We run robotics courses and sell teaching robots to schools and clubs. We need a small six-wheel rover with an arm and gripper, driven remotely over rough indoor floors and dry paths.

1. Drive at 0.2 m/s or more on the level, turn on the spot and climb a 20 degree ramp.
2. Cross single obstacles 50 mm high with all six wheels still on the ground. Keep 75 mm free under the body.
3. Lift 55 g from the floor, 100 mm ahead of the front wheels. Grip objects up to 45 mm wide, and keep their tilt constant while the arm moves.
4. Fit a storage box of 550 x 380 x 320 mm with the arm at rest. Weigh no more than 3.2 kg, so that a pupil can carry it.
5. Be driven over Wi-Fi from a phone or laptop, with a live view ahead.
6. Run on two standard 18650 cells (18 x 65 mm, 7.4 V in series), which our schools already charge in their own chargers. Run 1.2 hours at an average of 12 W. The cells must come out without removing the body's covers.
7. Have one switch, within easy reach, that cuts power to every drive.
8. Work at 5 to 35 °C in the dry, with some dust and grit.
9. Let a technician change a failed wheel motor with hand tools, without opening the body.
10. We expect to sell 30 a year. Aim for a making cost of about 450 euros each, including the first year's share of any tooling.

# The design

**1. What the wheels must do**

I size for the full 3.2 kg, or 31.4 N.
- **Ramp:** 20 degrees needs 31.4 × sin 20° = 10.7 N. At a 47 mm wheel radius that is 0.08 N m for each of six driven wheels.
- **Turning on the spot:** this is harder. With friction of 0.8 and even wheel loads, the four end wheels scrub 160 mm from the middle and resist with at most 2.7 N m. Over a 262 mm track each wheel must push 3.4 N, or 0.16 N m.
- **Motor:** a 25 mm gearmotor rated at 0.2 N m (0.7 at stall) and 60 rpm covers both.

Steered corner wheels would scrub less, but they add four servos, pivots and leads. The cost aim decides for skid steering.

**2. Six wheels on the ground without springs**

Sprung axles would press unevenly on a 50 mm obstacle. I use a rocker on each side, with a two-wheel bogie at its front. The bogie pivots 80 mm ahead of the middle axle and the rear axle lies 160 mm behind it. A centre of mass near the middle axle therefore loads all wheels alike.

The worst wheel to lift is the middle one. At 50 mm the bogie tilts asin(50/160) = 18° and the rocker asin(25/240) = 6° the other way, 24° in all. The bogie's stops stand at 32 and 35°, the rocker's at 25° each way.

**3. Holding the body between two rockers**

A differential keeps the body at the rockers' mean angle. A bar across the roof would do this, but it puts links and ball joints outside and takes roof space. Three bevel gears inside do the same, each with 16 teeth of module 3.

With 1.5 kg of body and arm 100 mm ahead of the rocker axis, the moment is 1.5 N m, half on each side gear. At the 20 mm mean tooth radius that is 37 N. On printed teeth 11 mm wide it gives about 4 MPa at the root, against some 50 for PLA.

Each rocker turns on a steel shaft in two flanged 608 bearings, 37 mm apart between centres. If the rover lands on one side at three times its weight, 94 N acts 50 mm outside the outer bearing. That bends the 8 mm shaft to about 95 MPa, or twice that at the flange's sharp corner, where the steel yields at about 400.

**4. Motors inside the wheels**

A motor inboard of its wheel would reach to 56 mm from the rover's centre line, low over the floor. Set mostly inside the rim, its cap ends at 91 mm, which leaves 183 mm free between left and right.

A fork holds each wheel from both sides. The rim runs on a 6706 bearing round the motor's sleeve, under the middle of the tread, and a 6704 in the outer leg. The gearbox carries no wheel load.

A printed D-hole on the 4 mm motor shaft would fail. At stall, 0.7 N m at a 0.88 mm lever is about 800 N on half the flat, or 75 MPa. An aluminium hexagon hub, 12.7 mm across flats, spreads the torque over six faces and floats 0.25 mm in the rim.

Each fork hangs in a post under one M3 screw, and its motor's plug stands in that post. A failed motor thus comes off as a unit.

**5. An arm that keeps its load level**

A servo at the elbow would add 56 g at 135 mm, or 0.07 N m, to the shoulder, and a wrist servo more. Instead both arm servos sit low in the nose on one axis. One turns the 135 mm upper arm. The other moves the 147 mm forearm through a 60 mm crank and a rod. Two further rods and a triangle at the elbow keep the gripper parallel to the body, without a motor.

I allow 150 g for forearm, hand and rods, plus the 55 g load:
- **Shoulder:** 0.205 × 9.81 × 0.135 = 0.27 N m, and at most 0.05 more for the upper arm itself
- **Elbow:** 0.205 × 9.81 × 0.147 = 0.30 N m

Each servo stalls at 1.08 N m; I count on half, 0.54.

**6. Jaws that stay parallel**

Plain pivoting fingers push wide objects out. Each jaw here hangs on a geared crank and a guide link, both 34 mm long. One micro servo turns both cranks. At half its stall torque each pad presses with 0.11 / (2 × 0.034) = 1.6 N. A 55 g object needs a friction of 0.17, which foam pads should give.

**7. Materials and processes for thirty a year**

- **Body, beams, links and gears:** printed PLA. Thirty sets can't pay for housing moulds, and hollow beams with lead channels print in one piece. Beams lie flat, so that they bend along their layers.
- **Rims, inner fork legs and motor caps:** printed PETG, because the motors warm them.
- **Bearing and shaft fits:** reamed, bored or milled after printing.
- **Tyres:** moulded TPU. At 180 alike a year they can carry a one-cavity hand mould.
- **Rocker shafts:** turned free-cutting steel. **Pivot sleeves:** turned aluminium. **Drive hubs:** sawn hexagon bar. These take the clamping and the concentrated torque.
- **Control board:** FR4. **Jaw pads:** cut foam.
- **Bought:** gearmotors, servos, bearings, camera board, antenna, cell holder, converter and fasteners.

**8. Power and leads**

Two 2.6 Ah cells hold 19 Wh. They sit on a hatch in the floor. A 12 mm button in the roof switches all power through a transistor.

Each motor has its own bridge and a 0.5 A resettable fuse, so one jammed wheel doesn't stop the rest. Six stalled motors draw 6.6 A, within the holder's 10 A contacts. Three stalled servos draw 5.5 A more, so the controller doesn't move the arm while driving.

Motor leads run inside forks and beams and cross the pivots through arc slots. The gripper's lead lies in the forearm and in a groove of the upper arm. Leads to the covers have service loops.

**9. Assembly**

1. Finish the seats; fit inserts, bearings and sleeves.
2. Bolt the idler gear to the frame.
3. Build each wheel in its fork, and hang the forks on bogies and rear arms.
4. Build each side on its shaft. Hold its side gear in mesh, push the shaft in and fit the cross screw.
5. Mount servos, upper arm, crank, the two lower rods and boards in the bottom, then screw it to the frame.
6. Fit the covers, then the battery hatch.
7. Add forearm, triangle, gripper and the last rod.

**10. Service**

- Wheel motor: one post screw and one plug free the fork, which is then opened on the bench.
- Cells: two hatch screws.
- Control board: the rear cover comes off with four screws from below.

**11. Check against the brief**

- **Speed:** met. 2π × 47 mm × 1 rev/s = 0.295 m/s without load at 6 V, and about 0.27 with flat cells. Even these keep up 0.2 m/s at 0.15 N m a wheel, more than the ramp takes.
- **Turn and ramp:** torque met, at 0.16 and 0.08 of 0.2 N m. Grip is to be tested.
- **50 mm obstacle:** joint travel met, 24 of 32°. Climbing a face higher than the axle is to be tested.
- **Clearance:** met, 86 mm under the body's nose. The fork ends beside the wheels hang lower, 27 mm above the floor; whether the 75 mm applies there too is to be asked of the buyer.
- **Lift of 55 g:** torque met, at 0.32 and 0.30 of 0.54 N m. By the joint limits the pads reach the floor about 100 to 165 mm ahead of the wheels, so the 100 mm asked for lies at the very end of the elbow's travel. The controller narrows the elbow's range there, so the 100 mm is not met. Before release the elbow's travel must be widened at that end, and the wrist or the forearm cut back where the two would soon meet; how far, and whether crank and rods then stay clear, has to be worked out, and the lift tested.
- **Grip width:** met, 53 mm. **Constant tilt:** met by the linkage, at 9° nose down, like the body.
- **Size:** met, 485 x 336 x 280 mm.
- **Mass:** to be weighed. The budget is 2.5 kg, but steel shafts and ball bearings may bring it to about 2.9. All pieces have to be summed against the 3.2 kg before release.
- **Wi-Fi and view:** provided; range to be tested.
- **Running time:** 19.2 Wh / 12 W = 1.6 h by calculation; to be tested. **Cells out without removing covers:** met. Standard 18650s fit, but must be high-drain for the 6.6 A; the buyer has to tell us whether the schools' are.
- **One switch:** met. It is also the only stop to reach for on the rover itself, which with nothing more would drive on if the Wi-Fi dropped out. The phone or laptop must therefore repeat its command ten times a second, and the controller must halt wheels and arm by itself when none has come for 0.5 s. Full cells give up to 0.37 m/s, so the rover goes 0.19 m in that time. The halt isn't in the model yet: it has to be programmed, and tested with its delay.
- **Temperature and dust:** to be tested. All ball bearings are sealed, since open ones in the bogies would take in grit from the wheels. But the arm slot is open and the arm's pivots run unsealed; if grit harms them, they need a brush strip and felt washers. PLA softens near 60 °C, which black beams may reach in the sun: work out their temperature, or print them in PETG.
- **Motor change:** met, with a spare motor that already has its lead.
- **Cost:** not costed; parts, work and the mould's share must be added up against the 450 euros. Skid steering, printed parts, hobby servos and a single small mould serve it.

The arm sags when switched off, since its servos have no brakes, and skid turns wear the tyres. Both stay open: the buyer has yet to say whether the arm may sag or needs balance springs, and how long tyres must last.

The model doesn't yet include the changes required before release: it still has the narrower elbow travel and the uncut wrist and forearm, and lacks the halt for lost Wi-Fi.

design.py (build123d, millimetres) builds the pieces and their assembly, and ends with product, the parts list, where each made piece names the folder of its shop programs. Its other words: bodies: what moves as one, the first standing still; joins: how the copies of a body hold; joints: a tree, each at 0 in the pose drawn; stops: copies that meet at the end of a range; loops: pins that close a linkage; couples: gears, screws, belts and cables; rolls: how it runs on the floor; cables: drawn only; order: each copy with the way it comes from, and how far; show: about six seconds of the product at work; along: threaded on before the wire is fixed; yearly: how many are made in a year; spec: the ratings, loads, sizes and flows of such a product; drives: what moves each axis; tools: tool points with their payload. Part 1 of 3:

FILE: design.py
"""Six-wheel rocker-bogie rover with a parallel-linkage arm. It drives toward -x; its right side is +y."""

import functools
import math

from build123d import *


# ---- Stance
WHEEL_PITCH, TRACK_Y = 160, 131
ROCKER_X, ROCKER_Z = 67, 163
BOGIE_X, BOGIE_Z = -WHEEL_PITCH / 2, 114
BODY_PITCH = 9  # the differential holds the body nose down
ROCKER_SWING, BOGIE_RANGE = 25, (-32, 35)
SPOKE_ANGLES = (18, 38, 12, 27, 40, 10)  # left front, middle, rear, then right

# ---- Walls and fits of printed pieces
WALL, SEAM, PRESS, SLIP = 2, 0.2, 0.03, 0.3  # seats are reamed, bored or milled to 0.03; a shoulder, a flange or the next piece holds each bearing and dowel captive
M3_CLEAR, M4_CLEAR, M5_CLEAR, PILOT = 3.4, 4.3, 5.3, 2.4
INSERT_D, INSERT_L = 4, 5
DOWEL_D, DOWEL_L, STOP_L, CROSS_PIN_D, CROSS_PIN_L = 4, 16, 24, 3, 24
STOP_DEPTHS = (11, 16)  # of the stop pins in a rocker and in a bogie
B608, B625, B6704, B6706 = (8, 12.5, 22, 7), (5, 8.5, 16, 5), (20, 22.4, 27, 4), (30, 32.2, 37, 4)  # bore, inner ring, outside, width
FLANGE_608, FLANGE_SEAT_D = (25, 1.5), 26  # F608
WASHER_4, BIG_WASHER, WASHER_5, WASHER_8 = (4.3, 9, 0.8), (4.3, 12, 1), (5.3, 10, 1), (8.4, 16, 1.6)  # ISO 7089 and 7093
PIVOT_D, PIVOT_L, PIVOT_BORE, PIVOT_FLANGE, PIVOT_NOSE = 8, 18, 5.1, (12.7, 1.4), 0.6  # the metal sleeve in each bogie and in the idler's beam
PIVOT_STAND = PIVOT_FLANGE[1] + PIVOT_NOSE

# ---- Wheel: z runs outward along the axle from the middle of the tread
WHEEL_R, WHEEL_W, RIM_R, RIM_WALL, BAND = 47, 42, 38.6, 1.6, 0.7
TYRE_STRETCH = 0.6  # the tyre's bore is moulded 1.6% under the rim: 36 N of hoop tension hold 2.6 N m on a wet rim
FINS, FIN_T, FIN_SWAY, FIN_BEND = 14, (2.6, 0.9), 12, 3  # the thickness is that under the band and at the crest; a fin bears 14 N, three times a wheel's load
SPOKES, SPOKE_W, SPOKE_DEPTH, RIM_FACE_R = 6, 5, 5, 34.2
TYRE_KEYS, KEY_W, KEY_H, KEY_L = 3, 4, 0.5, 36
BEAD_H, BEAD_W = 1, 4  # a ring inside the middle of the tread, in a groove of the rim
HUB_R, HUB_BORE_R, HUB_FLOOR, HUB_TOP, CUP_R, CUP_LIP_R, NECK_STEP_R = 17.4, 15.6, 21.6, 25, 20.3, 17.3, 11
WHEEL_BEARINGS, JOURNAL_D, JOURNAL_STEP_D = (-4, 27), 29.98, 32  # a 6706 under the tread's middle and a 6704 in the outer leg
JOURNAL_ENDS = (WHEEL_BEARINGS[0] - SLIP, WHEEL_BEARINGS[0] + B6706[3] + SLIP)
MOTOR_D, MOTOR_FACE, GEARBOX_L, MOTOR_L, MOTOR_HOLES = 25, 18.5, 23, 54, 17  # JGA25-370
MOTOR_SHAFT_D, MOTOR_FLAT, MOTOR_SHAFT_L, MOTOR_FLAT_L = 4, 1.5, 12, 8
DRIVE_HEX, DRIVE_L, DRIVE_BORE, DRIVE_FLOAT, SET_SCREW_L = 12.7, 8.5, 4.02, 0.25, 4

# ---- Fork: y runs outward from the middle of the tread, z up from the axle
FORK_W, FORK_TOP, FORK_T, FORK_IN, FORK_OUT, FORK_BEND = 26, 65, 10, -35, 36.6, 20
INNER_BOSS_R, OUTER_BOSS_R, SLEEVE_D, MOTOR_CAP_T = 16, 19.6, 29, 4.6
CAP_SCREW_AT, CAP_SCREW_SEAT, CAP_PILOT = (7.5, 16.5), 2, 1.8
TENON_W, TENON_Y, TENON_H, TENON_CORNER, LAP_END = 14, (-4, 4, 8), 12, 2.6, 13
POST_D, POST_H, POST_FLAT, CAP_H = 25.8, 27, 9.4, 5
CORE_D, LEAD_WAY, LEAD_BEND = 1.2, 4.6, 6.5
PLUG, PLUG_Y, PLUG_PLAY, PLUG_EXIT = (5.8, 4.5, 13), -8.5, 0.35, 5  # each motor's two-way plug pair stands in its post
FORK_LEAD = [(0, -36.7, 3), (0, -36.7, 14.5), (0, -30.3, 23.5), (0, -30.3, 59.5), (0, PLUG_Y, 59.5), (0, PLUG_Y, FORK_TOP + 2)]

# ---- Rockers and bogies: octagonal beams, (x, z) from their pivots
BEAM, BEAM_BORE, BEAM_BEND = 26, 22.4, 38
BEAM_Z = WHEEL_R + FORK_TOP + POST_H / 2
BEAM_CHAMFER = BEAM * (1 - math.tan(math.radians(22.5))) / 2
FRONT_ARM_Y, ROCKER_HUB_R, BOGIE_HUB_R, COLLAR_T, HUB_GAP = 103, 21.5, 20, 5, 0.8
HUB_CONE, NUT_RECESS_D = 9, 19
BOGIE_AT = (BOGIE_X - ROCKER_X, BOGIE_Z - ROCKER_Z)
REAR_POST = (WHEEL_PITCH - ROCKER_X, BEAM_Z - ROCKER_Z)
FRONT_ARM_PATH = [(0, 3), (-15, 14.5), (-88, 14.5), (BOGIE_AT[0], BOGIE_AT[1] + 4.5)]
REAR_ARM_PATH = [(0, 0), (-REAR_POST[1], REAR_POST[1]), REAR_POST]
BOGIE_RISE = BEAM_Z - BOGIE_Z
BOGIE_PATH, BOGIE_BLEND = [(0, -4), (28, BOGIE_RISE), (WHEEL_PITCH / 2, BOGIE_RISE)], 1.5
HUB_CIRCLE, BOGIE_CIRCLE, HUB_WAY = 16.5, 14, 5.6  # leads and pins cross the pivots on these radii
FRONT_LEAD_AT, REAR_LEAD_AT, STOP_AT, DOWELS_AT = 150, 315, 232, (20, 200)  # degrees
PIN_AT = 67.5 + BODY_PITCH  # the shafts' cross pins and screws lie along a tooth gap of the side gears
BOGIE_BEARINGS_Y, SPACER_D, SPACER_GUIDE_D = (99, 111), 8, 8.8

# ---- Rocker shaft and differential
ARM_BORE, ARM_FIT, ARM_END_PLAY = 10.5, 0.05, 0.2  # both arms are reamed, and lie between the shaft's flange and its washer
SHAFT_D, SHAFT_SEAT, SHAFT_BAR, SHAFT_ENDS, SHAFT_FLANGE = 7.98, ARM_BORE - ARM_FIT, 12.7, (20, 151.5), (84, 85)
SHAFT_SHOULDER, SHOULDER_BREAK, SHAFT_RELIEF = 139.4, 0.3, (6.3, 2.5)
SHAFT_THREAD = SHAFT_SHOULDER + SHAFT_RELIEF[1]
WAISTS, WAIST_D, WAIST_RAMP = [(97, 111), (124, 133.5)], 8, 2  # each arm bears on the seat at both ends of its bore
SHAFT_FLAT, SHAFT_FLAT_END, SHAFT_SCREW_Y, SHAFT_PIN_Y, ROCKER_BEARINGS_Y = 3, 38, 34, 120, (40, 77)
BEVEL_M, BEVEL_TEETH, BEVEL_FACE, BEVEL_PLAY, BEVEL_WEB, BEVEL_HUB_R, BEVEL_SCREW_SEAT = 3, 16, 11, 0.2, (20, 29), 12, 9
IDLER_BEARINGS, CROSS_BEAM_T, CROSS_BEAM_H = (12, 24), 10, 16
IDLER_FACE = IDLER_BEARINGS[1] + B625[3] + PIVOT_STAND
CROSS_BEAM = (-IDLER_FACE - CROSS_BEAM_T, -IDLER_FACE)

# ---- Body: x and z from the rocker axis, before the body's pitch
RAIL_PATH, RAIL_BEND = [(-156, -27), (-131.5, -27), (-88, 16.5), (-15, 16.5), (28.5, -27), (45, -27)], 30
RAIL_IN, RAIL_OUT, NOSE_CORNER, FRAME_GAP, TAIL_RAKE = 68, 84, (-156, 60), (-43, 32), 10
FRAME_HUB_Y = RAIL_OUT
RAIL_CHANNEL, CHANNEL_END, TAIL_BAR = [(-1, -9.5), (7, -9.5), (12, -4.5), (12, -1.5), (-1, 11.5)], -44, 4
BODY_Y, NOSE_X, SEAM_X, TAIL_X, ROOF_Z, DECK_Z = 76, -172, -94.5, 47, 47, -14
ROOF_END, TAIL_Z, ROOF_CHAMFER = 15, 19, 8.5
REAR_WALL = 1.6
SLOT_Y, SLOT_END, NOSE_SLOT_Y = (-37, 28), -49, (-38, 32)
NOSE_ROWS = [  # x, then (y, z) of the roof's edge, the shoulder and the crease
    (SEAM_X - SEAM, (BODY_Y - ROOF_CHAMFER, ROOF_Z), (BODY_Y, ROOF_Z - ROOF_CHAMFER), (76.5, 25)),
    (-136, (36, 41), (66, 28.5), (76.5, 2)),
    (-163, (35, 27), (58, 21), (74, -10)),
    (NOSE_X - 0.5, (33, 22.3), (35, 21.8), (56, -12)),
]
BUMPER = [(-166, -5), (-168, -5), (-183, -13), (-186, -20), (-186, -29), (-182, -35), (-166, -35)]
BUMPER_PLANS = {-1: [(-166, -26), (-186, -26), (-186, -48), (-178, -66), (-166, -66)], 1: [(-166, 28), (-177, 28), (-186, 38), (-186, 56), (-166, 56)]}
WALL_RELIEF = [(-163, -15), (-163, -10), (-133, -1), (-120, -1), (-110, -15)]  # the left cover's inner wall stands clear of the elbow servo
BROW, LENS_HOLE = [(36, 30), (75.4, 27), (75.4, -20), (36, -20)], (70, 16)
BROW_X = -159
TUB_Y, FLOOR_Z, TUB_CHAMFER, TUB_TAIL = 72, -52, 8, (22, 34)
COVER_SCREWS = [(-104, 50, -1), (-62, 60, 5), (23, 56, -19)]  # x, y, underside of the frame's tab
TUB_SCREWS = [(-115, 60, -17), (23, 45, -23)]  # x, y, end of the frame's post
TAB_T, COLUMN_D, COVER_BOSS_D, COLLAR_D, PILOT_L, TUB_POST_D, TUB_POST_H, TUB_COLUMN_D = 4, 10, 9, 12.8, 2, 8, 9, 11.6
PEG_AT, PEG_D, SCREW_FLOOR, TUB_FLOAT = (-156, 70.6), 4, 3, 0.45
LEAD_NOTCH = [(-150, -16.4), (-172.2, -16.4), (-177.8, -22), (-177.8, -45), (-150, -45)]
BUTTON_AT, INDICATOR_AT, INDICATOR = (-74, 49), (-22, 44), (31.4, 20, 6)
ANTENNA_AT, FAIRING_D, ANTENNA_KNEE, ANTENNA_L = (-128, 63, 38), 13, 13.5, 85
ANTENNA_WAY = (12, 240)  # length and angle of the channel that its socket comes in by
CAMERA_AT, RIBBON, RIBBON_TAIL = (-188, 63, -16.5), (6, 0.3), (12.5, 4)
RIBBON_LEVEL, RIBBON_FOLD_X, RIBBON_BEND = -6.8, -162, 3
FLEX_L, CAMERA_HEAD, SLACK_X, SLACK_R = 120, 8.5, -139, 2  # the stock length, head and tail included; what the route doesn't need lies in a fold over the card slot
NOTCH_W, NOTCH_END, NOTCH_TOP = RIBBON[0] + 1.2, -160.2, RIBBON_LEVEL + 1.2
WIFI_AT, WIFI = (-130.5, 54, 12), (40.5, 27, 1.2)  # ESP32-CAM, level, with its card slot forward and its pins down
CAMERA_SOCKET, CARD_SLOT = (0, 5, 16, 2), (-20, -5.5, 15, 1.8)  # on its top: from x, to x, width, height
HEADERS, HEADER_PLUG_H, PIGTAIL_AT = (-19, 1.3, 11.4), 16.5, (13, 6)  # under it: from x, to x, y of the two rows
WIFI_SCREWS = [(-124, WIFI_AT[1] + s * 15.4, WIFI_AT[2] - WIFI[2] / 2) for s in (-1, 1)]  # their heads lie under the camera board's edges
BROW_ROOM = ((-157, -108), (38, 73.4), 24.5)
BOARD_AT, BOARD = (-60, 0, -43.6), (50, 104, 1.6)
BOARD_HOLES = [(x, s * 48) for x in (-21, 13) for s in (-1, 1)]  # a driver reaches them past the cross beam
SOCKETS = {  # (x, y) on the control board
    "battery": (19, 0), "converter": (-19, -2), "wifi": (-20, 25), "button": (-9.5, 20), "indicator": (0, 48),
    "shoulder": (-21, -18), "elbow": (-21, -28), "gripper": (-21, -38),
    **{f"{side} {wheel}": (20, first + k * pitch) for side, first, pitch in (("left", -15, -11.2), ("right", 16.3, 11.2)) for k, wheel in enumerate(("rear", "middle", "front"))},
}
CONVERTER_AT, CONVERTER, CONVERTER_HOLES = (-99, 17, BOARD_AT[2]), (21, 46, 1.6), 39
BATTERY_X, HOLDER, CELL_PITCH, HATCH_T, HATCH_SCREW_Y = -6, (41, 77, 15), 19.4, 2.6, 47

# ---- Arm: three parallelograms; angles from the body's x toward its z
SHOULDER, UPPER_L, FORE_L, TAIL_L = (-160, -29), 135, 147, 60
UPPER_ANGLE, FORE_ANGLE = 59.5, 25
REAR_LEVER, FRONT_LEVER = (45, 31), (44, 141)  # length and angle of the triangle's two levers
UPPER_Y, UPPER_W, UPPER_BOW, UPPER_HUB_R = 9, 26, 8, 16
UPPER_WINDOWS, WINDOW_EDGE = [(40, 68), (78, 108)], 0.8
GROOVE_DEPTH, KEEPERS_X, KEEPER_T = 4.2, (45, 100), 1.6
TRUNNION_D, SPIGOT_D, SADDLE_Y = 18, 12, (-17, -10)
ROD_T, ROD_W, EYE_D, WRIST_EYE_T, KNEES = 5.5, 8, 12, 8.5, [(33, -16), (111, -13)]
CRANK_Y, DRIVE_ROD_Y, TAIL_Y, LEVEL_ROD_Y, TRIANGLE_Y, ANCHOR_Y = (-24, -18), -17.8, (-12, -5), 18.2, (24, 31), (24.8, 29)
EAR_Y, WRIST_EAR_Y, WRIST_Y, WRIST_BOSS_Y = 16, 13, 9, -10
FORE_ROWS = [(-131, -9, 9, 17.5), (-50, -10, 10, 25), (-25, -12.5, 12.5, 28), (18, -12.5, 12.5, 33), (48, -12, -2, 21)]  # x, y0, y1, top
FORE_RIDGE = [(-9, 9, 12), (-10, 15, 19), (-9.6, 15, 20), (-9.6, 14.5, 21), (-9.6, 14, 17.5)]  # at each row the left side slopes in to this y, between these heights
FORE_PANELS = [(8.4, [(-103, 7.5), (-66, 7.5), (-73.5, 15), (-107, 11.5)]), (8.4, [(-60, 7.5), (-42, 7.5), (-35, 13), (-41, 17.5), (-68, 15)]), (11.5, [(-18, 22.5), (17, 22.5), (15, 28), (-18, 24)])]  # in the right side: floor, outline
FORE_BELLY, FORE_SLOTS = 4, (-94, -33)
EAR_ROOT = [(-58, 4.5), (-50, 19), (21, 21), (18, 4.5), (8, -7), (-7, -8.5), (-27, 3)]
EAR_FACE = [(-30, 4.5), (-26, 11.5), (17, 12), (17, 4.5), (8, -7), (-7, -8.5), (-24, 2.5)]
WRIST_EAR_ROOT = [(-116, 4.5), (-124, 16), (-132, 16.5), (-151, 3), (-144, -4.5)]
WRIST_EAR_FACE = [(-123, 4), (-128, 12), (-138, 12.5), (-151, 3), (-144, -4.5)]
WRIST_OUTLINE, WRIST_FACE = [(0, -5), (-31, -5), (-31, 23), (-32, 33), (-17, 24), (-14, 11), (-2, 10), (4, 3)], -31

# ---- Servos: z along the spline from the face of the lugs; the case reaches toward +x
SERVO = dict(case=(-10, 30.5, 20, -29, 8), lugs=(-16.8, 37.3), holes=(-14.25, 34.75), rows=(-5, 5), hole=3.2, boss=(13, 10), spline=(5.9, 14), screw=3, horn=(9, 13, 15.6, 21, 5), grommet=(3, 6, -24.5))  # MG996R
MICRO = dict(case=(-6, 16.8, 12.2, -21, 4), lugs=(-10.6, 21.4), holes=(-8.5, 19.3), rows=(0,), hole=2.4, boss=(11.6, 7), spline=(4.8, 10), screw=2.5, horn=(7, 9.4, 10.9, 11.5, 3.2))  # MG90S
LUG_T, CRADLE_T = 2.5, 8  # the lugs' holes are drawn at the bore of their eyelets
CRADLE_TOP, CRADLE_END = 12, 39  # from the servo's axis
STRAP_T, STRAP_NOSE, STRAP_SCREW_X = 2, -5.5, 35
CRADLE_WEBS, WEB_T, WEB_TOP = [((-123, -33), (-106, -47)), ((-123, 16), (-118, 27)), ((-117, 36), (-106, 47))], 2.4, -34
SERVO_Y = (CRANK_Y[0] - SERVO["horn"][1], UPPER_Y + SERVO["horn"][1])
CRADLES_Y = (SERVO_Y[0] + CRADLE_T / 2, SERVO_Y[1] - CRADLE_T / 2)
SERVO_LEADS_Y = (SERVO_Y[0] + SERVO["grommet"][2], SERVO_Y[1] - SERVO["grommet"][2])

# ---- Gripper: from the wrist pivot, level with the body
PLATE_Z, LINK_Z, JAW_Z = (-9, -1), (-13.5, -9.5), (-17.5, -5.5)
GEAR_M, GEAR_TEETH, GEAR_X, GUIDE_AT = 1.5, 14, -55, (-70, 5)
GEAR_Y = GEAR_M * GEAR_TEETH / 2
LINK_L, LINK_W, LINK_EYE, LINK_ANGLE, LINK_RANGE = 34, 5, 7.2, 47, (6, 72)  # the pads meet at 9.3 degrees; the rest takes up the play and squeezes them
LINK_HOLE, GEAR_PLAY = 3.1, 0.3  # the pivots are drilled to size
PLATE = [(-31, 14), (-42, 14), (-47, 22), (-63, 22), (-75, 10)]
BLOCK_X, BLOCK_TOP, BLOCK_SCREWS = -42, 13, (6, 5)
PLATE_TOP = PLATE_Z[1] + LUG_T  # the servo's lugs lie sunk in it
JAW = [(19.5, 11), (8, 10.5), (-24, 2), (-26, 3), (-28.5, 2), (-27.5, -5.5), (3, -5.5), (7, -1.5), (19.5, 1.5)]  # from its front pin
PAD, PAD_X = (25, 5, 11), -14.5


def polar(r, angle, centre=(0, 0)):
    return centre[0] + r * math.cos(math.radians(angle)), centre[1] + r * math.sin(math.radians(angle))


ELBOW = polar(UPPER_L, UPPER_ANGLE, SHOULDER)
WRIST = polar(-FORE_L, FORE_ANGLE, ELBOW)
CRANK_PIN, TAIL_PIN = polar(TAIL_L, FORE_ANGLE, SHOULDER), polar(TAIL_L, FORE_ANGLE, ELBOW)
ANCHOR, REAR_PIN = polar(*REAR_LEVER, SHOULDER), polar(*REAR_LEVER, ELBOW)
FRONT_PIN, WRIST_PIN = polar(*FRONT_LEVER, ELBOW), polar(*FRONT_LEVER, WRIST)
JAW_PINS = [(0, 0), (GEAR_X - GUIDE_AT[0], GEAR_Y - GUIDE_AT[1])]
CUT = Mode.SUBTRACT


# ================================================================ Features
def side_plane(y):
    """Sketch plane across the rover at y: its coordinates are (x, z)."""
    return Plane.XZ.offset(-y)


def block(xs, ys, zs, mode=Mode.ADD):
    with Locations((sum(xs) / 2, sum(ys) / 2, sum(zs) / 2)):
        Box(*(abs(b - a) for a, b in (xs, ys, zs)), mode=mode)


def round_x(at, d, xs, mode=Mode.ADD):
    with Locations((sum(xs) / 2, *at)):
        Cylinder(d / 2, abs(xs[1] - xs[0]), rotation=(0, 90, 0), mode=mode)


def round_y(at, d, ys, mode=Mode.ADD):
    with Locations((at[0], sum(ys) / 2, at[1])):
        Cylinder(d / 2, abs(ys[1] - ys[0]), rotation=(90, 0, 0), mode=mode)


def round_z(at, d, zs, mode=Mode.ADD):
    with Locations((*at, sum(zs) / 2)):
        Cylinder(d / 2, abs(zs[1] - zs[0]), mode=mode)


def outline(points, radius=0):
    """A polygon, with rounded corners if a radius is given."""
    turn = sum(a[0] * b[1] - a[1] * b[0] for a, b in zip(points, [*points[1:], points[0]]))
    with BuildSketch() as sketch:
        Polygon(*(points if turn > 0 else points[::-1]), align=None)
        if radius:
            fillet(sketch.vertices(), radius)
    return sketch.sketch


def lever(a, d_a, b, d_b):
    """Two circles and the straight flanks between them."""
    way = math.degrees(math.atan2(b[1] - a[1], b[0] - a[0]))
    flank = math.degrees(math.acos((d_a - d_b) / 2 / math.dist(a, b)))
    left, right = ([polar(d / 2, way + s * flank, c) for c, d in ((a, d_a), (b, d_b))] for s in (1, -1))
    with BuildSketch() as sketch:
        with BuildLine():
            Line(*right)
            ThreePointArc(right[1], polar(d_b / 2, way, b), left[1])
            Line(left[1], left[0])
            ThreePointArc(left[0], polar(-d_a / 2, way, a), right[0])
        make_face()
    return sketch.sketch


def arc_slot(r, angle, swing, width, centre=(0, 0)):
    with BuildSketch() as sketch:
        with BuildLine(mode=Mode.PRIVATE) as arc:
            CenterArc(centre, r, angle - swing, 2 * swing)
        SlotArc(arc.edge(), width)
    return sketch.sketch


def stop_slot(r, angle, swing, centre=(0, 0)):
    """A dowel on that radius meets the slot's ends after the swing."""
    return arc_slot(r, angle, swing - math.degrees(SLIP / r), DOWEL_D + 2 * SLIP, centre)


def across(sketch, ys, mode=Mode.ADD):
    """Extrudes an (x, z) sketch from one y to the other."""
    extrude(side_plane(min(ys)) * sketch, abs(ys[1] - ys[0]), dir=(0, 1, 0), mode=mode)


def upright(sketch, zs, mode=Mode.ADD):
    """Extrudes an (x, y) sketch from one z to the other."""
    extrude(Plane.XY.offset(min(zs)) * sketch, abs(zs[1] - zs[0]), dir=(0, 0, 1), mode=mode)


def lengthwise(sketch, xs, mode=Mode.ADD):
    """Extrudes a (y, z) sketch from one x to the other."""
    extrude(Plane.YZ.offset(min(xs)) * sketch, abs(xs[1] - xs[0]), dir=(1, 0, 0), mode=mode)


def turned_z(profile, at=(0, 0), mode=Mode.ADD):
    """Revolves an (r, z) profile about an upright axis."""
    revolve(Plane((*at, 0), (1, 0, 0), (0, -1, 0)) * outline(profile), Axis((*at, 0), (0, 0, 1)), mode=mode)


def turned_y(profile, at=(0, 0), mode=Mode.ADD):
    """Revolves an (r, y) profile about an axis across the rover."""
    origin = (at[0], 0, at[1])
    revolve(Plane(origin, (0, 0, -1), (1, 0, 0)) * outline(profile), Axis(origin, (0, 1, 0)), mode=mode)


def seat(d, mouth, floor):
    """The (r, length) profile of a bore with a lead-in at its mouth."""
    lead = math.copysign(0.5, floor - mouth)
    return [(0, mouth), (d / 2 + 0.5, mouth), (d / 2, mouth + lead), (d / 2, floor), (0, floor)]


def countersink(face, back):
    """The (r, length) profile of a hole for an ISO 10642 M3 screw."""
    head, hole = 3.36, M3_CLEAR / 2
    return [(0, face), (head, face), (hole, face + math.copysign(head - hole, back - face)), (hole, back), (0, back)]


def hexagon(flats):
    with BuildSketch() as sketch:
        RegularPolygon(flats / 2, 6, major_radius=False)
    return sketch.sketch


def route(points, radius):
    with BuildLine() as path:
        FilletPolyline(*points, radius=radius) if len(points) > 2 else Line(*points)
    return path.wire()


def beam(points, y, flats=BEAM, mode=Mode.ADD):
    """Sweeps an octagon along (x, z) points."""
    path = route([(x, y, z) for x, z in points], BEAM_BEND)
    with BuildSketch() as section:
        RegularPolygon(flats / 2, 8, major_radius=False, rotation=22.5)
    sweep(Plane(path @ 0, (0, 1, 0), path % 0) * section.sketch, path, mode=mode)


def shortened(points, start, end):
    """The same path, less these lengths at its two ends."""
    step = lambda a, b, by: tuple(p + (q - p) * by / math.dist(a, b) for p, q in zip(a, b))
    return [step(points[0], points[1], start), *points[1:-1], step(points[-1], points[-2], end)]


def lead_way(points, d=LEAD_WAY):
    # A round channel for leads
    path = route(points, LEAD_BEND)
    with BuildSketch() as section:
        Circle(d / 2)
    sweep(Plane(path @ 0, z_dir=path % 0) * section.sketch, path, mode=CUT)


def funnel(mouth, throat):
    # Leads a draw wire from a beam's bore into the next channel
    way = Vector(throat) - Vector(mouth)
    with Locations(Plane(mouth, z_dir=way)):
        Cone(BEAM_BORE / 2 - 0.5, LEAD_WAY / 2 - 0.3, way.length, align=(Align.CENTER, Align.CENTER, Align.MIN), mode=CUT)


def spacer_guide(start, end):
    """The (r, length) profile between two 625 bearings: shoulders for their outer rings, and a waist that centres the spacer."""
    shoulder, waist = B625[2] / 2 - 1.5, SPACER_GUIDE_D / 2
    slope = shoulder - waist
    return [(0, start), (shoulder, start), (waist, start + slope), (waist, end - slope), (shoulder, end), (0, end)]


def insert_hole(at, mouth, way):
    round_z(at, INSERT_D, (mouth, mouth + way * (INSERT_L + 2)), CUT)


# ================================================================ Wheels and forks
def d_section(d, flat):
    """A round with one flat, toward +x."""
    with BuildSketch() as sketch:
        Circle(d / 2)
        with Locations((flat + d / 2, 0)):
            Rectangle(d, d, mode=CUT)
    return sketch.sketch


def ridge(r, half, height):
    """The (r, z) profile of a ring with 45 degree flanks that stands inward from that radius."""
    return [(r, -half), (r, half), (r - height, half - height), (r - height, height - half)]


def make_rim():
    face, spoke_back, bore, (inner, outer) = WHEEL_W / 2, WHEEL_W / 2 - SPOKE_DEPTH, RIM_R - RIM_WALL, WHEEL_BEARINGS
    mouth, lip, neck, end = inner - 0.5, inner + B6706[3], (B6704[0] + PRESS) / 2, outer + B6704[3]
    groove, depth = BEAD_W / 2 + SEAM, BEAD_H + SEAM
    with BuildPart() as rim:
        turned_z([(bore, -face), (RIM_R - 0.8, -face), (RIM_R, 2.4 - face), (RIM_R, face), (RIM_FACE_R, face), (RIM_FACE_R, spoke_back), (bore, spoke_back - 3)])
        # The tyre is pushed on over the inner edge's ramp, its keys in their slots, until its bead drops into this groove; a rib backs the groove
        turned_z(ridge(bore, groove + 0.8, depth))
        turned_z(ridge(RIM_R, groove, depth), mode=CUT)
        # The hub is a cup over the motor's sleeve, with a 6706 bearing in its mouth and a 6704 on its neck
        turned_z([(0, mouth), (CUP_R, mouth), (CUP_R, lip + 1.5), (HUB_R, lip + 6), (HUB_R, HUB_TOP), (NECK_STEP_R, HUB_TOP), (NECK_STEP_R, outer),
                  (neck, outer), (neck, end - 0.5), (neck - 0.5, end), (0, end)])
        turned_z(seat(B6706[2] - PRESS, mouth, lip), mode=CUT)
        turned_z([(0, lip), (CUP_LIP_R, lip), (CUP_LIP_R, lip + 1), (HUB_BORE_R, lip + 4), (HUB_BORE_R, HUB_FLOOR), (0, HUB_FLOOR)], mode=CUT)
        spoke = outline([(-SPOKE_W / 2, spoke_back), (SPOKE_W / 2, spoke_back), (SPOKE_W / 2, face - 1.2), (SPOKE_W / 2 - 1.2, face), (1.2 - SPOKE_W / 2, face), (-SPOKE_W / 2, face - 1.2)])
        for k in range(SPOKES):
            extrude(Rot(0, 0, 360 * k / SPOKES) * (Plane.YZ.offset(HUB_R - 1) * spoke), RIM_FACE_R - HUB_R + 2)
        with PolarLocations(RIM_R, TYRE_KEYS), Locations((0, 0, KEY_L / 2 + 2 * SEAM)):
            Box(2 * KEY_H + SEAM, KEY_W + SEAM, WHEEL_W, align=(Align.CENTER, Align.CENTER, Align.MAX), mode=CUT)
        # The drive hub floats in this hexagon, so that the gearbox gives torque and carries no weight
        pocket, lead_in = (Rot(0, 0, 90) * hexagon(DRIVE_HEX + 2 * play) for play in (DRIVE_FLOAT, DRIVE_FLOAT + 0.8))
        upright(pocket, (HUB_FLOOR, end), CUT)
        loft([Pos(0, 0, HUB_FLOOR) * lead_in, Pos(0, 0, HUB_FLOOR + 0.8) * pocket], ruled=True, mode=CUT)
    return rim.part


def make_drive_hub():
    # Hexagon bar on the gearmotor's 4 mm shaft; an M3 set screw bears on the shaft's flat
    with BuildPart() as hub:
        upright(hexagon(DRIVE_HEX), (0, DRIVE_L))
        turned_z(seat(DRIVE_BORE, 0, DRIVE_L), mode=CUT)
        round_y((0, DRIVE_L / 2), 3, (0, DRIVE_HEX), CUT)
    return hub.part


def fin_line(x):
    """The middle of a fin at that distance from the axle, as (y, z): three straight legs that run out past the tread's edges."""
    sway, quarter = x * math.tan(math.radians(FIN_SWAY)), WHEEL_W / 4
    return route([(sway / 4, -2.25 * quarter), (-sway, -quarter), (sway, quarter), (-sway / 4, 2.25 * quarter)], FIN_BEND)


@functools.cache
def make_tyre():
    bore = RIM_R - TYRE_STRETCH
    with BuildPart() as fin:
        for x, thickness in zip((RIM_R - 1.6, WHEEL_R + 0.5), FIN_T):
            with BuildSketch(Plane.YZ.offset(x)):
                trace(fin_line(x), thickness)
        loft(ruled=True)
        Cylinder(WHEEL_R, WHEEL_W, rotation=(0, 0, 90), mode=Mode.INTERSECT)
    with BuildPart() as tyre:
        Cylinder(RIM_R + BAND, WHEEL_W)
        with PolarLocations(0, FINS, start_angle=180 / FINS):
            add(fin.part)
        Cylinder(bore, WHEEL_W, mode=CUT)
        turned_z(ridge(bore, BEAD_W / 2, BEAD_H))
        with PolarLocations(bore, TYRE_KEYS):
            Box(2 * KEY_H, KEY_W, KEY_L)
    return tyre.part


def tenon(start, play=0):
    """The plan of a fork's tenon from that y outward; its outer corners are cut off, so that the socket prints without support."""
    half, end = TENON_W / 2 + play, TENON_Y[2] + play
    return outline([(-half, start), (half, start), (half, end - TENON_CORNER), (half - TENON_CORNER, end), (TENON_CORNER - half, end), (-half, end - TENON_CORNER)])


def make_inner_leg():
    under, lap, sides = FORK_TOP - FORK_T, FORK_TOP - FORK_T / 2, (-FORK_W / 2, FORK_W / 2)
    nose = MOTOR_FACE + 2.5
    with BuildPart() as leg:
        lengthwise(outline([(FORK_IN, 0), (FORK_IN + FORK_T, 0), (FORK_IN + FORK_T, under - 2), (FORK_IN + FORK_T + 2, under), (LAP_END, under), (LAP_END, lap),
                            (TENON_Y[0], lap), (TENON_Y[0], FORK_TOP - SEAM), (FORK_IN + 1.5, FORK_TOP - SEAM), (FORK_IN, FORK_TOP - 1.7)]), sides)
        round_y((0, 0), 2 * INNER_BOSS_R, (FORK_IN, FORK_IN + FORK_T))
        # The motor's sleeve carries the wheel's 6706 bearing on a milled journal
        sleeve, journal, step, (start, end) = SLEEVE_D / 2, JOURNAL_D / 2, JOURNAL_STEP_D / 2, JOURNAL_ENDS
        turned_y([(0, FORK_IN), (sleeve, FORK_IN), (sleeve, start - 3), (step, start - 1.5), (step, start), (journal, start), (journal, end), (sleeve, end + 1.5), (sleeve, nose - 0.5), (sleeve - 0.5, nose), (0, nose)])
        block((-TENON_W / 2, TENON_W / 2), TENON_Y[:2], (lap, FORK_TOP + TENON_H))
        chamfer(leg.faces().sort_by(Axis.Z)[-1].edges(), 0.6)
        round_z((0, 0), INSERT_D, (FORK_TOP + 2, FORK_TOP + TENON_H), CUT)
        # Seat and face of a 25 mm gearmotor
        round_y((0, 0), MOTOR_D + 0.4, (FORK_IN, MOTOR_FACE), CUT)
        turned_y(seat(SLEEVE_D - 0.8, FORK_IN, FORK_IN + 3), mode=CUT)
        round_y((0, 0), 7 + SLIP, (MOTOR_FACE, nose), CUT)
        for x in (-MOTOR_HOLES / 2, MOTOR_HOLES / 2):
            turned_y(countersink(nose, MOTOR_FACE), (x, 0), CUT)
        lead_way(FORK_LEAD)
        round_y(CAP_SCREW_AT, CAP_PILOT, (FORK_IN, FORK_IN + 5.6), CUT)
        for s in (-1, 1):  # pockets beside the lead
            across(outline([(s * 4, 20), (s * 10.6, 20), (s * 10.6, FORK_TOP - FORK_BEND), (s * 4, FORK_TOP - FORK_BEND)], 2), (FORK_IN + 3, FORK_IN + FORK_T), CUT)
    return leg.part


def make_outer_leg():
    under, lap, inner = FORK_TOP - FORK_T, FORK_TOP - FORK_T / 2, FORK_OUT - FORK_T
    with BuildPart() as leg:
        with BuildSketch(Plane.YZ) as section:
            add(outline([(inner, 0), (FORK_OUT, 0), (FORK_OUT, FORK_TOP), (TENON_Y[0] + SEAM, FORK_TOP), (TENON_Y[0] + SEAM, lap), (LAP_END + SEAM, lap), (LAP_END + SEAM, under), (inner, under)]))
            fillet(section.vertices().sort_by_distance((FORK_OUT, FORK_TOP, 0))[0], FORK_BEND)
            fillet(section.vertices().sort_by_distance((inner, under, 0))[0], FORK_BEND - FORK_T)
        extrude(amount=FORK_W / 2, both=True)
        outside = [e for f in leg.faces().filter_by(Axis.X) for e in f.edges() if e.length > 15 and (e.center().Y > FORK_OUT - FORK_BEND / 3 or e.center().Z > FORK_TOP - 0.1)]
        chamfer(outside, 0.6)
        skirt = WHEEL_W / 2 + 1
        turned_y([(HUB_R + 0.6, skirt), (OUTER_BOSS_R, skirt), (OUTER_BOSS_R, FORK_OUT - 5), (OUTER_BOSS_R - 4, FORK_OUT + 0.4), (0, FORK_OUT + 0.4), (0, HUB_TOP + 0.8), (HUB_R + 0.6, HUB_TOP + 0.8)])
        upright(tenon(TENON_Y[1]), (FORK_TOP - 1, FORK_TOP + TENON_H - 2))
        chamfer(leg.faces().sort_by(Axis.Z)[-1].edges(), 0.6)
        block((-TENON_W / 2 - SEAM, TENON_W / 2 + SEAM), TENON_Y[:2], (under, FORK_TOP + 1), CUT)
        across(outline([(-9, 23), (9, 23), (9, FORK_TOP - FORK_BEND), (-9, FORK_TOP - FORK_BEND)], 3), (inner, FORK_OUT - 2.6), CUT)
        # 6704 bearing
        floor = WHEEL_BEARINGS[1] + B6704[3]
        turned_y(seat(B6704[2] + PRESS, HUB_TOP + 0.8, floor), mode=CUT)
        round_y((0, 0), B6704[2] - 2.4, (HUB_TOP + 1, FORK_OUT - WALL), CUT)
    return leg.part


def make_motor_cap():
    top = FORK_IN - MOTOR_CAP_T
    with BuildPart() as cap:
        turned_y([(0, top), (INNER_BOSS_R - 1.5, top), (INNER_BOSS_R, top + 1.5), (INNER_BOSS_R, FORK_IN), (SLEEVE_D / 2 - 0.5, FORK_IN), (SLEEVE_D / 2 - 0.5, FORK_IN + 2.6), (0, FORK_IN + 2.6)])
        across(lever((0, 0), 12, (0, 21), 10), (top, FORK_IN))
        across(lever((0, 0), 16, CAP_SCREW_AT, 7.6), (top, FORK_IN))
        round_y(CAP_SCREW_AT, PILOT, (top, FORK_IN), CUT)
        round_y(CAP_SCREW_AT, 4.6, (top, FORK_IN - CAP_SCREW_SEAT), CUT)
        round_y((0, 0), MOTOR_D + 0.6, (top + 1.6, FORK_IN + 3), CUT)
        across(lever((0, 0), LEAD_WAY, (0, 20), LEAD_WAY), (top + 1.6, FORK_IN + 3), CUT)
    return cap.part


def post_lead(x, z, toward):
    """A motor lead from its plug into the bore of the beam whose post stands at (x, z)."""
    y = TRACK_Y + PLUG_Y
    return [(x, y, z - POST_H / 2 + PLUG[2] - 2), (x, y, z + PLUG_EXIT), (x + toward * 11, y + 0.5, z + PLUG_EXIT), (x + toward * 24, TRACK_Y, z)]


def post_body(x, z):
    # Round, with a narrow flat on its inner side to lie on the printer's bed
    flanks = [polar(POST_D / 2, 270 + s * 40, (x, TRACK_Y)) for s in (-1, 1)]
    with BuildSketch() as section:
        with Locations((x, TRACK_Y)):
            Circle(POST_D / 2)
        add(outline([*flanks, *[(x + s * POST_FLAT / 2, TRACK_Y - BEAM / 2) for s in (1, -1)]]))
    with BuildPart(mode=Mode.PRIVATE) as body:
        upright(section.sketch, (z - POST_H / 2, z + POST_H / 2))
        chamfer(body.faces().sort_by(Axis.Z)[0].edges(), 0.8)
    add(body.part)


def post(x, z, toward):
    # Bores a post for the fork's tenon, the motor's plug, the cap and its screw
    foot, top, play = z - POST_H / 2, z + POST_H / 2, SLIP / 2
    upright(Pos(x, TRACK_Y) * tenon(TENON_Y[0] - play, play), (foot, foot + TENON_H + 0.5), CUT)
    round_z((x, TRACK_Y), M3_CLEAR, (foot, top), CUT)
    turned_z(seat(12 + SLIP, top, top - 2.4), (x, TRACK_Y), CUT)
    (wide, deep), y = (size / 2 + PLUG_PLAY for size in PLUG[:2]), TRACK_Y + PLUG_Y
    block((x - wide, x + wide), (y - deep, y + deep), (foot, foot + PLUG[2] + SLIP), CUT)
    lead_way(post_lead(x, z, toward))


def make_post_cap():
    with BuildPart() as cap:
        turned_z([(M3_CLEAR / 2, -2), (5.5, -2), (6, -1.5), (6, 0), (POST_D / 2 - 0.4, 0), (POST_D / 2, 0.4), (POST_D / 2, CAP_H - 3), (POST_D / 2 - 3.4, CAP_H), (3, CAP_H), (3, CAP_H - 3), (M3_CLEAR / 2, CAP_H - 3)])
    return cap.part


# ================================================================ Suspension (the right side; y as on the rover)
BEAM_IN, BEAM_OUT = TRACK_Y - BEAM / 2, TRACK_Y + BEAM / 2
ARM_IN, ARM_OUT = FRONT_ARM_Y - BEAM / 2, FRONT_ARM_Y + BEAM / 2
FRONT_HOLE, REAR_HOLE = polar(HUB_CIRCLE, FRONT_LEAD_AT), polar(HUB_CIRCLE, REAR_LEAD_AT)
BOGIE_HOLE = polar(BOGIE_CIRCLE, 90, BOGIE_AT)
FRONT_ARM_ENTRY = [(BOGIE_HOLE[0], ARM_OUT, BOGIE_HOLE[1]), (BOGIE_HOLE[0], FRONT_ARM_Y, BOGIE_HOLE[1]), (BOGIE_AT[0] + 26, FRONT_ARM_Y, BOGIE_AT[1] + 30.5)]
FRONT_ARM_EXIT = [(-40, FRONT_ARM_Y, 14), (FRONT_HOLE[0], FRONT_ARM_Y, FRONT_HOLE[1]), (FRONT_HOLE[0], ARM_IN, FRONT_HOLE[1])]
REAR_ARM_EXIT = [(30, TRACK_Y, -30), (REAR_HOLE[0], TRACK_Y, REAR_HOLE[1]), (REAR_HOLE[0], BEAM_IN, REAR_HOLE[1])]


def coned_hub(r):
    turned_y([(0, BEAM_IN), (r - 0.4, BEAM_IN), (r, BEAM_IN + 0.4), (r, BEAM_OUT - HUB_CONE), (r - HUB_CONE, BEAM_OUT), (0, BEAM_OUT)])


def bogie_lead(way):
    """From the bore of one arm over the pivot, and out toward the rocker."""
    return [(way * 33, TRACK_Y, BOGIE_RISE), (way * 1.2, TRACK_Y - 2, BOGIE_CIRCLE), (way * 1.2, BEAM_IN - 1, BOGIE_CIRCLE)]


def make_bogie():
    with BuildPart() as bogie:
        coned_hub(BOGIE_HUB_R)
        for way in (-1, 1):
            beam([(way * x, z) for x, z in BOGIE_PATH], TRACK_Y)
        crotches = [e for e in bogie.edges() if e.bounding_box().size.Y > 1 and abs((c := e.center()).X) < BEAM / 2 and c.Z > BOGIE_HUB_R / 2 and c.Y > BEAM_IN + BEAM_CHAMFER]
        fillet(crotches, BOGIE_BLEND)
        for way in (-1, 1):
            post_body(way * WHEEL_PITCH / 2, BOGIE_RISE)
            beam([(way * 30, BOGIE_RISE), (way * (WHEEL_PITCH / 2 - 14), BOGIE_RISE)], TRACK_Y, BEAM_BORE, CUT)
            post(way * WHEEL_PITCH / 2, BOGIE_RISE, -way)
            lead_way(bogie_lead(way))
            funnel(*shortened(bogie_lead(way)[:2], 1.5, 17))
        turned_y(seat(PIVOT_D - PRESS, BEAM_IN, BEAM_OUT), mode=CUT)
        turned_y(seat(WASHER_5[1] + 2 * SEAM, BEAM_OUT, BEAM_IN + PIVOT_L), mode=CUT)
        turned_y(seat(DOWEL_D - PRESS, BEAM_IN, BEAM_IN + STOP_DEPTHS[1]), polar(BOGIE_CIRCLE, 270), CUT)
    return bogie.part


def rocker_holes(ys, bore):
    # The shaft and the rear lead pass the front arm and the collar
    round_y((0, 0), bore, ys, CUT)
    round_y(REAR_HOLE, HUB_WAY, ys, CUT)


@functools.cache
def make_front_arm_right():
    (inner, outer), nose = BOGIE_BEARINGS_Y, BEAM_IN - HUB_GAP
    with BuildPart() as arm:
        turned_y([(0, ARM_IN), (ROCKER_HUB_R, ARM_IN), (ROCKER_HUB_R, BEAM_IN - 0.4), (ROCKER_HUB_R - 0.4, BEAM_IN), (0, BEAM_IN)])
        turned_y([(0, ARM_IN), (BOGIE_HUB_R, ARM_IN), (BOGIE_HUB_R, nose - 0.4), (BOGIE_HUB_R - 0.4, nose), (0, nose)], BOGIE_AT)
        beam(FRONT_ARM_PATH, FRONT_ARM_Y)
        beam(shortened(FRONT_ARM_PATH[1:], 16, 26), FRONT_ARM_Y, BEAM_BORE, CUT)
        rocker_holes((ARM_IN, BEAM_IN), ARM_BORE)
        turned_y(seat(ARM_BORE, ARM_IN, BEAM_IN), mode=CUT)
        lead_way(FRONT_ARM_EXIT, HUB_WAY)
        funnel(*shortened(FRONT_ARM_EXIT[:2], 6, 7))
        for angle in DOWELS_AT:
            turned_y(seat(DOWEL_D - PRESS, BEAM_IN, BEAM_IN - DOWEL_L / 2), polar(HUB_CIRCLE, angle), CUT)
        turned_y(seat(DOWEL_D - PRESS, ARM_IN, ARM_IN + STOP_DEPTHS[0]), polar(HUB_CIRCLE, STOP_AT), CUT)
        # Two 625 bearings, the stop and the leads' slot of the bogie pivot
        shoulder = inner + B625[3] + SEAM
        turned_y(seat(B625[2] - PRESS, nose, outer), BOGIE_AT, CUT)
        turned_y(seat(B625[2] - PRESS, inner - 0.5, shoulder), BOGIE_AT, CUT)
        round_y(BOGIE_AT, B625[2] + 1, (ARM_IN, inner - 0.5), CUT)
        turned_y(spacer_guide(shoulder, outer), BOGIE_AT, CUT)
        middle, swing = sum(BOGIE_RANGE) / 2, (BOGIE_RANGE[1] - BOGIE_RANGE[0]) / 2
        across(stop_slot(BOGIE_CIRCLE, 270 - middle, swing, BOGIE_AT), (BEAM_IN + STOP_DEPTHS[1] - STOP_L - 0.6, nose), CUT)
        across(arc_slot(BOGIE_CIRCLE, 90 - middle, swing + 5, HUB_WAY + 1, BOGIE_AT), (FRONT_ARM_Y - 3.5, nose), CUT)
        lead_way(FRONT_ARM_ENTRY[1:], HUB_WAY + 0.6)
    return arm.part


@functools.cache
def make_rear_arm_right():
    with BuildPart() as arm:
        coned_hub(ROCKER_HUB_R)
        beam(REAR_ARM_PATH, TRACK_Y)
        post_body(*REAR_POST)
        beam(shortened(REAR_ARM_PATH, 34, 14), TRACK_Y, BEAM_BORE, CUT)
        post(*REAR_POST, -1)
        lead_way(REAR_ARM_EXIT)
        funnel(*shortened(REAR_ARM_EXIT[:2], 7, 7))
        turned_y(seat(ARM_BORE, BEAM_IN, BEAM_OUT), mode=CUT)
        turned_y(seat(NUT_RECESS_D, BEAM_OUT, SHAFT_SHOULDER + WASHER_8[2]), mode=CUT)
        # This pocket centres the washer on the shaft's shoulder, which stands just proud of its floor
        turned_y(seat(WASHER_8[1] + 2 * SEAM, SHAFT_SHOULDER + WASHER_8[2], SHAFT_SHOULDER - ARM_END_PLAY), mode=CUT)
        with Locations(Pos(0, BEAM_IN, 0) * Rot(0, -PIN_AT, 0)):  # the shaft's cross pin lies in this slot
            Box(CROSS_PIN_L + 2 * SLIP, 2 * (SHAFT_PIN_Y + 2 - BEAM_IN), CROSS_PIN_D + 0.1, mode=CUT)
        # A round hole and a short slot take the front arm's two dowels
        turned_y(seat(DOWEL_D + SEAM, BEAM_IN, BEAM_IN + DOWEL_L / 2 + 1), polar(HUB_CIRCLE, DOWELS_AT[0]), CUT)
        near, far = (polar(HUB_CIRCLE + s * 0.4, DOWELS_AT[1]) for s in (-1, 1))
        across(lever(near, DOWEL_D + SEAM, far, DOWEL_D + SEAM), (BEAM_IN, BEAM_IN + DOWEL_L / 2 + 1), CUT)
    return arm.part


def other_side(part):
    with BuildPart() as mirrored:
        add(part)
        mirror(about=Plane.XZ, mode=Mode.REPLACE)
    return mirrored.part


def make_front_arm_left():
    return other_side(make_front_arm_right())


def make_rear_arm_left():
    return other_side(make_rear_arm_right())


def make_collar():
    ys = (-COLLAR_T / 2, COLLAR_T / 2)
    with BuildPart() as collar:
        round_y((0, 0), 2 * ROCKER_HUB_R, ys)
        chamfer(collar.edges().filter_by(GeomType.CIRCLE), 0.4)
        rocker_holes(ys, ARM_BORE + SEAM)
        round_y(FRONT_HOLE, HUB_WAY, ys, CUT)
        round_y(polar(HUB_CIRCLE, STOP_AT), DOWEL_D - PRESS, ys, CUT)
    return collar.part


def make_rocker_shaft():
    # z is the distance from the rover's middle. The nut draws its washer against the shoulder: no plastic and no bearing lies in the clamp. The M8 end shows
    (start, end), (inner, outer), r, relief = SHAFT_ENDS, SHAFT_FLANGE, SHAFT_SEAT / 2, SHAFT_RELIEF[0] / 2
    with BuildPart() as shaft:
        turned_z([(0, start), (SHAFT_D / 2 - 0.5, start), (SHAFT_D / 2, start + 0.5), (SHAFT_D / 2, inner), (SHAFT_BAR / 2, inner), (SHAFT_BAR / 2, outer), (r, outer),
                  (r, SHAFT_SHOULDER - SHOULDER_BREAK), (r - SHOULDER_BREAK, SHAFT_SHOULDER), (relief, SHAFT_SHOULDER), (relief, SHAFT_THREAD), (4, SHAFT_THREAD), (4, end - 0.9), (3.1, end), (0, end)])
        for a, b in WAISTS:
            turned_z([(r, a), (WAIST_D / 2, a + WAIST_RAMP), (WAIST_D / 2, b - WAIST_RAMP), (r, b)], mode=CUT)
        block((SHAFT_FLAT, SHAFT_BAR), (-SHAFT_BAR, SHAFT_BAR), (start, SHAFT_FLAT_END), CUT)
        round_x((0, SHAFT_SCREW_Y), 3, (-SHAFT_BAR, SHAFT_BAR), CUT)
        round_x((0, SHAFT_PIN_Y), CROSS_PIN_D, (-SHAFT_BAR, SHAFT_BAR), CUT)
    return shaft.part


def make_pivot_sleeve():
    # From the face of the print that it is pressed into. The pivot's screw clamps it, by its nose, to the bearings' inner rings: no plastic lies in the clamp
    r, bore, (flange_d, flange_t) = PIVOT_D / 2, PIVOT_BORE / 2, PIVOT_FLANGE
    with BuildPart() as sleeve:
        turned_z([(bore, -PIVOT_STAND), (r, -PIVOT_STAND), (r, -flange_t), (flange_d / 2, -flange_t), (flange_d / 2, 0), (r, 0), (r, PIVOT_L - 0.4), (r - 0.4, PIVOT_L), (bore, PIVOT_L)])
    return sleeve.part


def tooth_outline(module, teeth, play):
    """(across, height over the pitch line) along one flank of a 20 degree involute tooth, from root to tip."""
    pitch = module * teeth / 2
    base = pitch * math.cos(math.radians(20))
    involute = lambda r: math.tan(a := math.acos(min(base / r, 1))) - a
    flank = []
    for height in (-1.6, -0.8, -0.4, 0, 0.35, 0.7, 1):
        r = pitch + height * module
        half = (math.pi * module - play) / 4 / pitch + involute(pitch) - involute(r)
        flank.append((r * math.sin(half), r * math.cos(half) - pitch))
    return flank

def tooth(module, teeth, play):
    flank = tooth_outline(module, teeth, play)
    back = [(-a, h) for a, h in flank[::-1]]
    with BuildSketch() as sketch:
        with BuildLine():
            Line(flank[0], flank[1])
            Spline(*flank[1:])
            Line(flank[-1], back[0])
            Spline(*back[:-1])
            Polyline(back[-2], back[-1], flank[0])
        make_face()
    return sketch.sketch


def bevel_wheel():
    """A mitre gear whose pitch cone has its apex at the origin and opens toward +z; a gap lies along +x."""
    r, k = BEVEL_M * BEVEL_TEETH / 2, math.sqrt(0.5)
    toe, drop = 1 - BEVEL_FACE * k / r, 1.25 * BEVEL_M * k
    heel_root, toe_root = (r - drop, r + drop), ((r - drop) * toe, (r + drop) * toe)
    front, back = BEVEL_WEB
    turned_z([(0, front), (2 * r * toe - front, front), toe_root, heel_root, (2 * r - back, back), (0, back)])
    form = tooth(BEVEL_M, BEVEL_TEETH / k, BEVEL_PLAY * 2)
    heel = Plane((r, 0, r), (0, 1, 0), (-k, 0, -k)) * form
    one = loft([heel.face(), scale(heel, toe, about=(0, 0, 0), mode=Mode.PRIVATE).face()], ruled=True, mode=Mode.PRIVATE)
    with PolarLocations(0, BEVEL_TEETH, start_angle=180 / BEVEL_TEETH):
        add(one)


def make_side_gear():
    # A mitre gear of the differential, on the flat of a rocker shaft. It is slid up to its bearing, and clamped there by a cross screw in a short slot
    nose, bore = ROCKER_BEARINGS_Y[0], B608[0] + SEAM
    with BuildPart() as gear:
        bevel_wheel()
        round_z((0, 0), 2 * BEVEL_HUB_R, (BEVEL_WEB[1], nose - 1))
        round_z((0, 0), B608[1] - 0.5, (nose - 1, nose))
        upright(d_section(bore, SHAFT_FLAT + SEAM / 2), (0, nose), CUT)
        turned_z(seat(bore, nose, SHAFT_FLAT_END - 1), mode=CUT)
        for d, xs in ((3 + SEAM, (-BEVEL_HUB_R, BEVEL_HUB_R)), (6.4, (BEVEL_SCREW_SEAT, BEVEL_HUB_R))):
            lengthwise(lever((0, SHAFT_SCREW_Y - 0.5), d, (0, SHAFT_SCREW_Y + 0.5), d), xs, CUT)
    return gear.part


def make_idler_gear():
    # On two 625 bearings
    toe, heel = IDLER_BEARINGS
    shoulder = toe + B625[3] + SEAM
    with BuildPart() as gear:
        bevel_wheel()
        round_z((0, 0), B625[2] + 5, (toe, BEVEL_WEB[0]))
        turned_z(seat(B625[2] - PRESS, toe, shoulder), mode=CUT)
        turned_z(seat(B625[2] - PRESS, heel + B625[3], heel), mode=CUT)
        turned_z(spacer_guide(shoulder, heel), mode=CUT)
    return gear.part


def ring(bore, outside, length):
    with BuildPart() as tube:
        round_z((0, 0), outside, (0, length))
        round_z((0, 0), bore, (0, length), CUT)
    return tube.part


# ================================================================ Body
def under_rail(rise):
    """All that lies below the rail's centre line, raised or lowered square to it."""
    deck = RAIL_PATH[0][1]
    with BuildSketch() as region:
        with BuildLine():
            FilletPolyline((-230, deck), *RAIL_PATH[1:-1], (100, deck), radius=RAIL_BEND)
            Polyline((100, deck), (100, -120), (-230, -120), (-230, deck))
        make_face()
        offset(amount=rise, kind=Kind.INTERSECTION)
    return region.sketch


def plan(half, nose, tail, nose_r, tail_r):
    with BuildSketch() as sketch:
        with Locations(((nose + tail) / 2, 0)):
            Rectangle(tail - nose, 2 * half)
        fillet(sketch.vertices().group_by(Axis.X)[0], nose_r)
        fillet(sketch.vertices().group_by(Axis.X)[-1], tail_r)
    return sketch.sketch


def both_sides(places):
    return [(x, s * y, *rest) for x, y, *rest in places for s in (-1, 1)]


def make_frame():
    deck, half, width = RAIL_PATH[0][1], BEAM / 2, RAIL_OUT - RAIL_IN
    rail = [(0, -half), (width - BEAM_CHAMFER, -half), (width, BEAM_CHAMFER - half), (width, half - BEAM_CHAMFER), (width - BEAM_CHAMFER, half), (0, half)]
    corner_r, tail = RAIL_IN - NOSE_CORNER[1], RAIL_PATH[-1][0]
    inner, outer = ROCKER_BEARINGS_Y
    with BuildPart() as frame:
        start = Plane((NOSE_CORNER[0], RAIL_IN, deck), (0, 1, 0), (1, 0, 0))
        section = start * outline(rail)
        sweep(section, route([(x, RAIL_IN, z) for x, z in RAIL_PATH], RAIL_BEND))
        sweep(start * outline(RAIL_CHANNEL), route([(x, RAIL_IN, z) for x, z in [*RAIL_PATH[:3], (CHANNEL_END, RAIL_PATH[2][1])]], RAIL_BEND), mode=CUT)
        revolve(section, Axis((*NOSE_CORNER, 0), (0, 0, 1)), 90)
        across(outline([(NOSE_CORNER[0] - corner_r - a, deck + b) for a, b in rail]), (0, NOSE_CORNER[1]))
        top, foot = (tail, deck + half), (tail - TAIL_RAKE, deck - half)
        across(outline([top, foot, (foot[0] - TAIL_BAR, foot[1]), (tail - TAIL_BAR, top[1])]), (0, RAIL_IN))
        across(outline([top, foot, (tail, foot[1])]), (0, RAIL_OUT), CUT)
        upright(outline([(tail - 19, RAIL_OUT + 1), (tail + 1, RAIL_IN - 1), (tail + 1, RAIL_OUT + 1)]), (deck - BEAM, deck + BEAM), CUT)
        round_y((0, 0), 2 * ROCKER_HUB_R, (RAIL_IN, FRAME_HUB_Y))
        # Bearing tube, the idler's cross beam and the screw tabs
        round_y((0, 0), B608[2] + 4.6, (inner + FLANGE_608[1], RAIL_IN))
        block(CROSS_BEAM, (0, RAIL_IN + 1), (-CROSS_BEAM_H / 2, CROSS_BEAM_H / 2))
        block((CROSS_BEAM[1], -9), (inner + 2, inner + 8), (-CROSS_BEAM_H / 2, CROSS_BEAM_H / 2))
        for x, y, z in COVER_SCREWS:  # a collar on each tab is the pilot of a cover's boss
            round_z((x, y), COLLAR_D, (z, z + TAB_T + PILOT_L))
            block((x - COLUMN_D / 2 - 0.5, x + COLUMN_D / 2 + 0.5), (y, RAIL_IN + (13 if x < RAIL_PATH[2][0] else 6)), (z, z + TAB_T))
            turned_z(seat(COVER_BOSS_D + 2 * SLIP, z + TAB_T + PILOT_L, z + TAB_T), (x, y), CUT)
            round_z((x, y), M3_CLEAR, (z, z + TAB_T), CUT)
        for (x, y, z), reach in zip(TUB_SCREWS, (RAIL_IN + 13, COVER_SCREWS[2][1] - COVER_BOSS_D / 2 - 1)):  # the bottom's own posts, with inserts
            turned_z([(0, z), (TUB_POST_D / 2 - 0.4, z), (TUB_POST_D / 2, z + 0.4), (TUB_POST_D / 2, z + TUB_POST_H), (0, z + TUB_POST_H)], (x, y))
            block((x - TUB_POST_D / 2 + 0.1, x + TUB_POST_D / 2 - 0.1), (y, reach), (z + TUB_POST_H - 5, z + TUB_POST_H))
            insert_hole((x, y), z, 1)
        turned_z([(0, DECK_Z - 1), (PEG_D / 2, DECK_Z - 1), (PEG_D / 2, DECK_Z + PEG_D - 0.8), (PEG_D / 2 - 0.8, DECK_Z + PEG_D), (0, DECK_Z + PEG_D)], PEG_AT)  # for a front cover
        # One bore, reamed through from outside, takes a flanged 608 bearing at each end
        flange = FRAME_HUB_Y - FLANGE_608[1]
        round_y((0, 0), FLANGE_SEAT_D, (flange, FRAME_HUB_Y), CUT)
        for mouth in (inner + FLANGE_608[1], flange):
            turned_y(seat(B608[2] - PRESS, mouth, (inner + outer) / 2), mode=CUT)
        for angle in (FRONT_LEAD_AT, REAR_LEAD_AT):
            across(arc_slot(HUB_CIRCLE, angle - BODY_PITCH, ROCKER_SWING, HUB_WAY), (RAIL_IN - 1, FRAME_HUB_Y), CUT)
        across(stop_slot(HUB_CIRCLE, STOP_AT - BODY_PITCH, ROCKER_SWING), (ARM_IN + STOP_DEPTHS[0] - STOP_L - 0.6, FRAME_HUB_Y), CUT)
        mirror(about=Plane.XZ)
        round_x((0, 0), CROSS_BEAM_H - 1, (CROSS_BEAM[1] - PIVOT_L, CROSS_BEAM[0]))
        revolve(outline([(x, r) for r, x in seat(PIVOT_D - PRESS, CROSS_BEAM[1], CROSS_BEAM[1] - PIVOT_L)]), Axis.X, mode=CUT)
        block((-190, -150), FRAME_GAP, (deck - BEAM, deck + BEAM), CUT)
        block((SHOULDER[0] + SERVO["case"][0] - 0.6, -150), (-RAIL_IN + 1, 53), (deck - BEAM, SHOULDER[1] + 11), CUT)  # room for the servos
        for y in SERVO_LEADS_Y:  # notches for their grommets and leads, open below
            across(outline(LEAD_NOTCH), (y - SERVO["grommet"][1] / 2 - 1, y + SERVO["grommet"][1] / 2 + 1), CUT)
    return frame.part
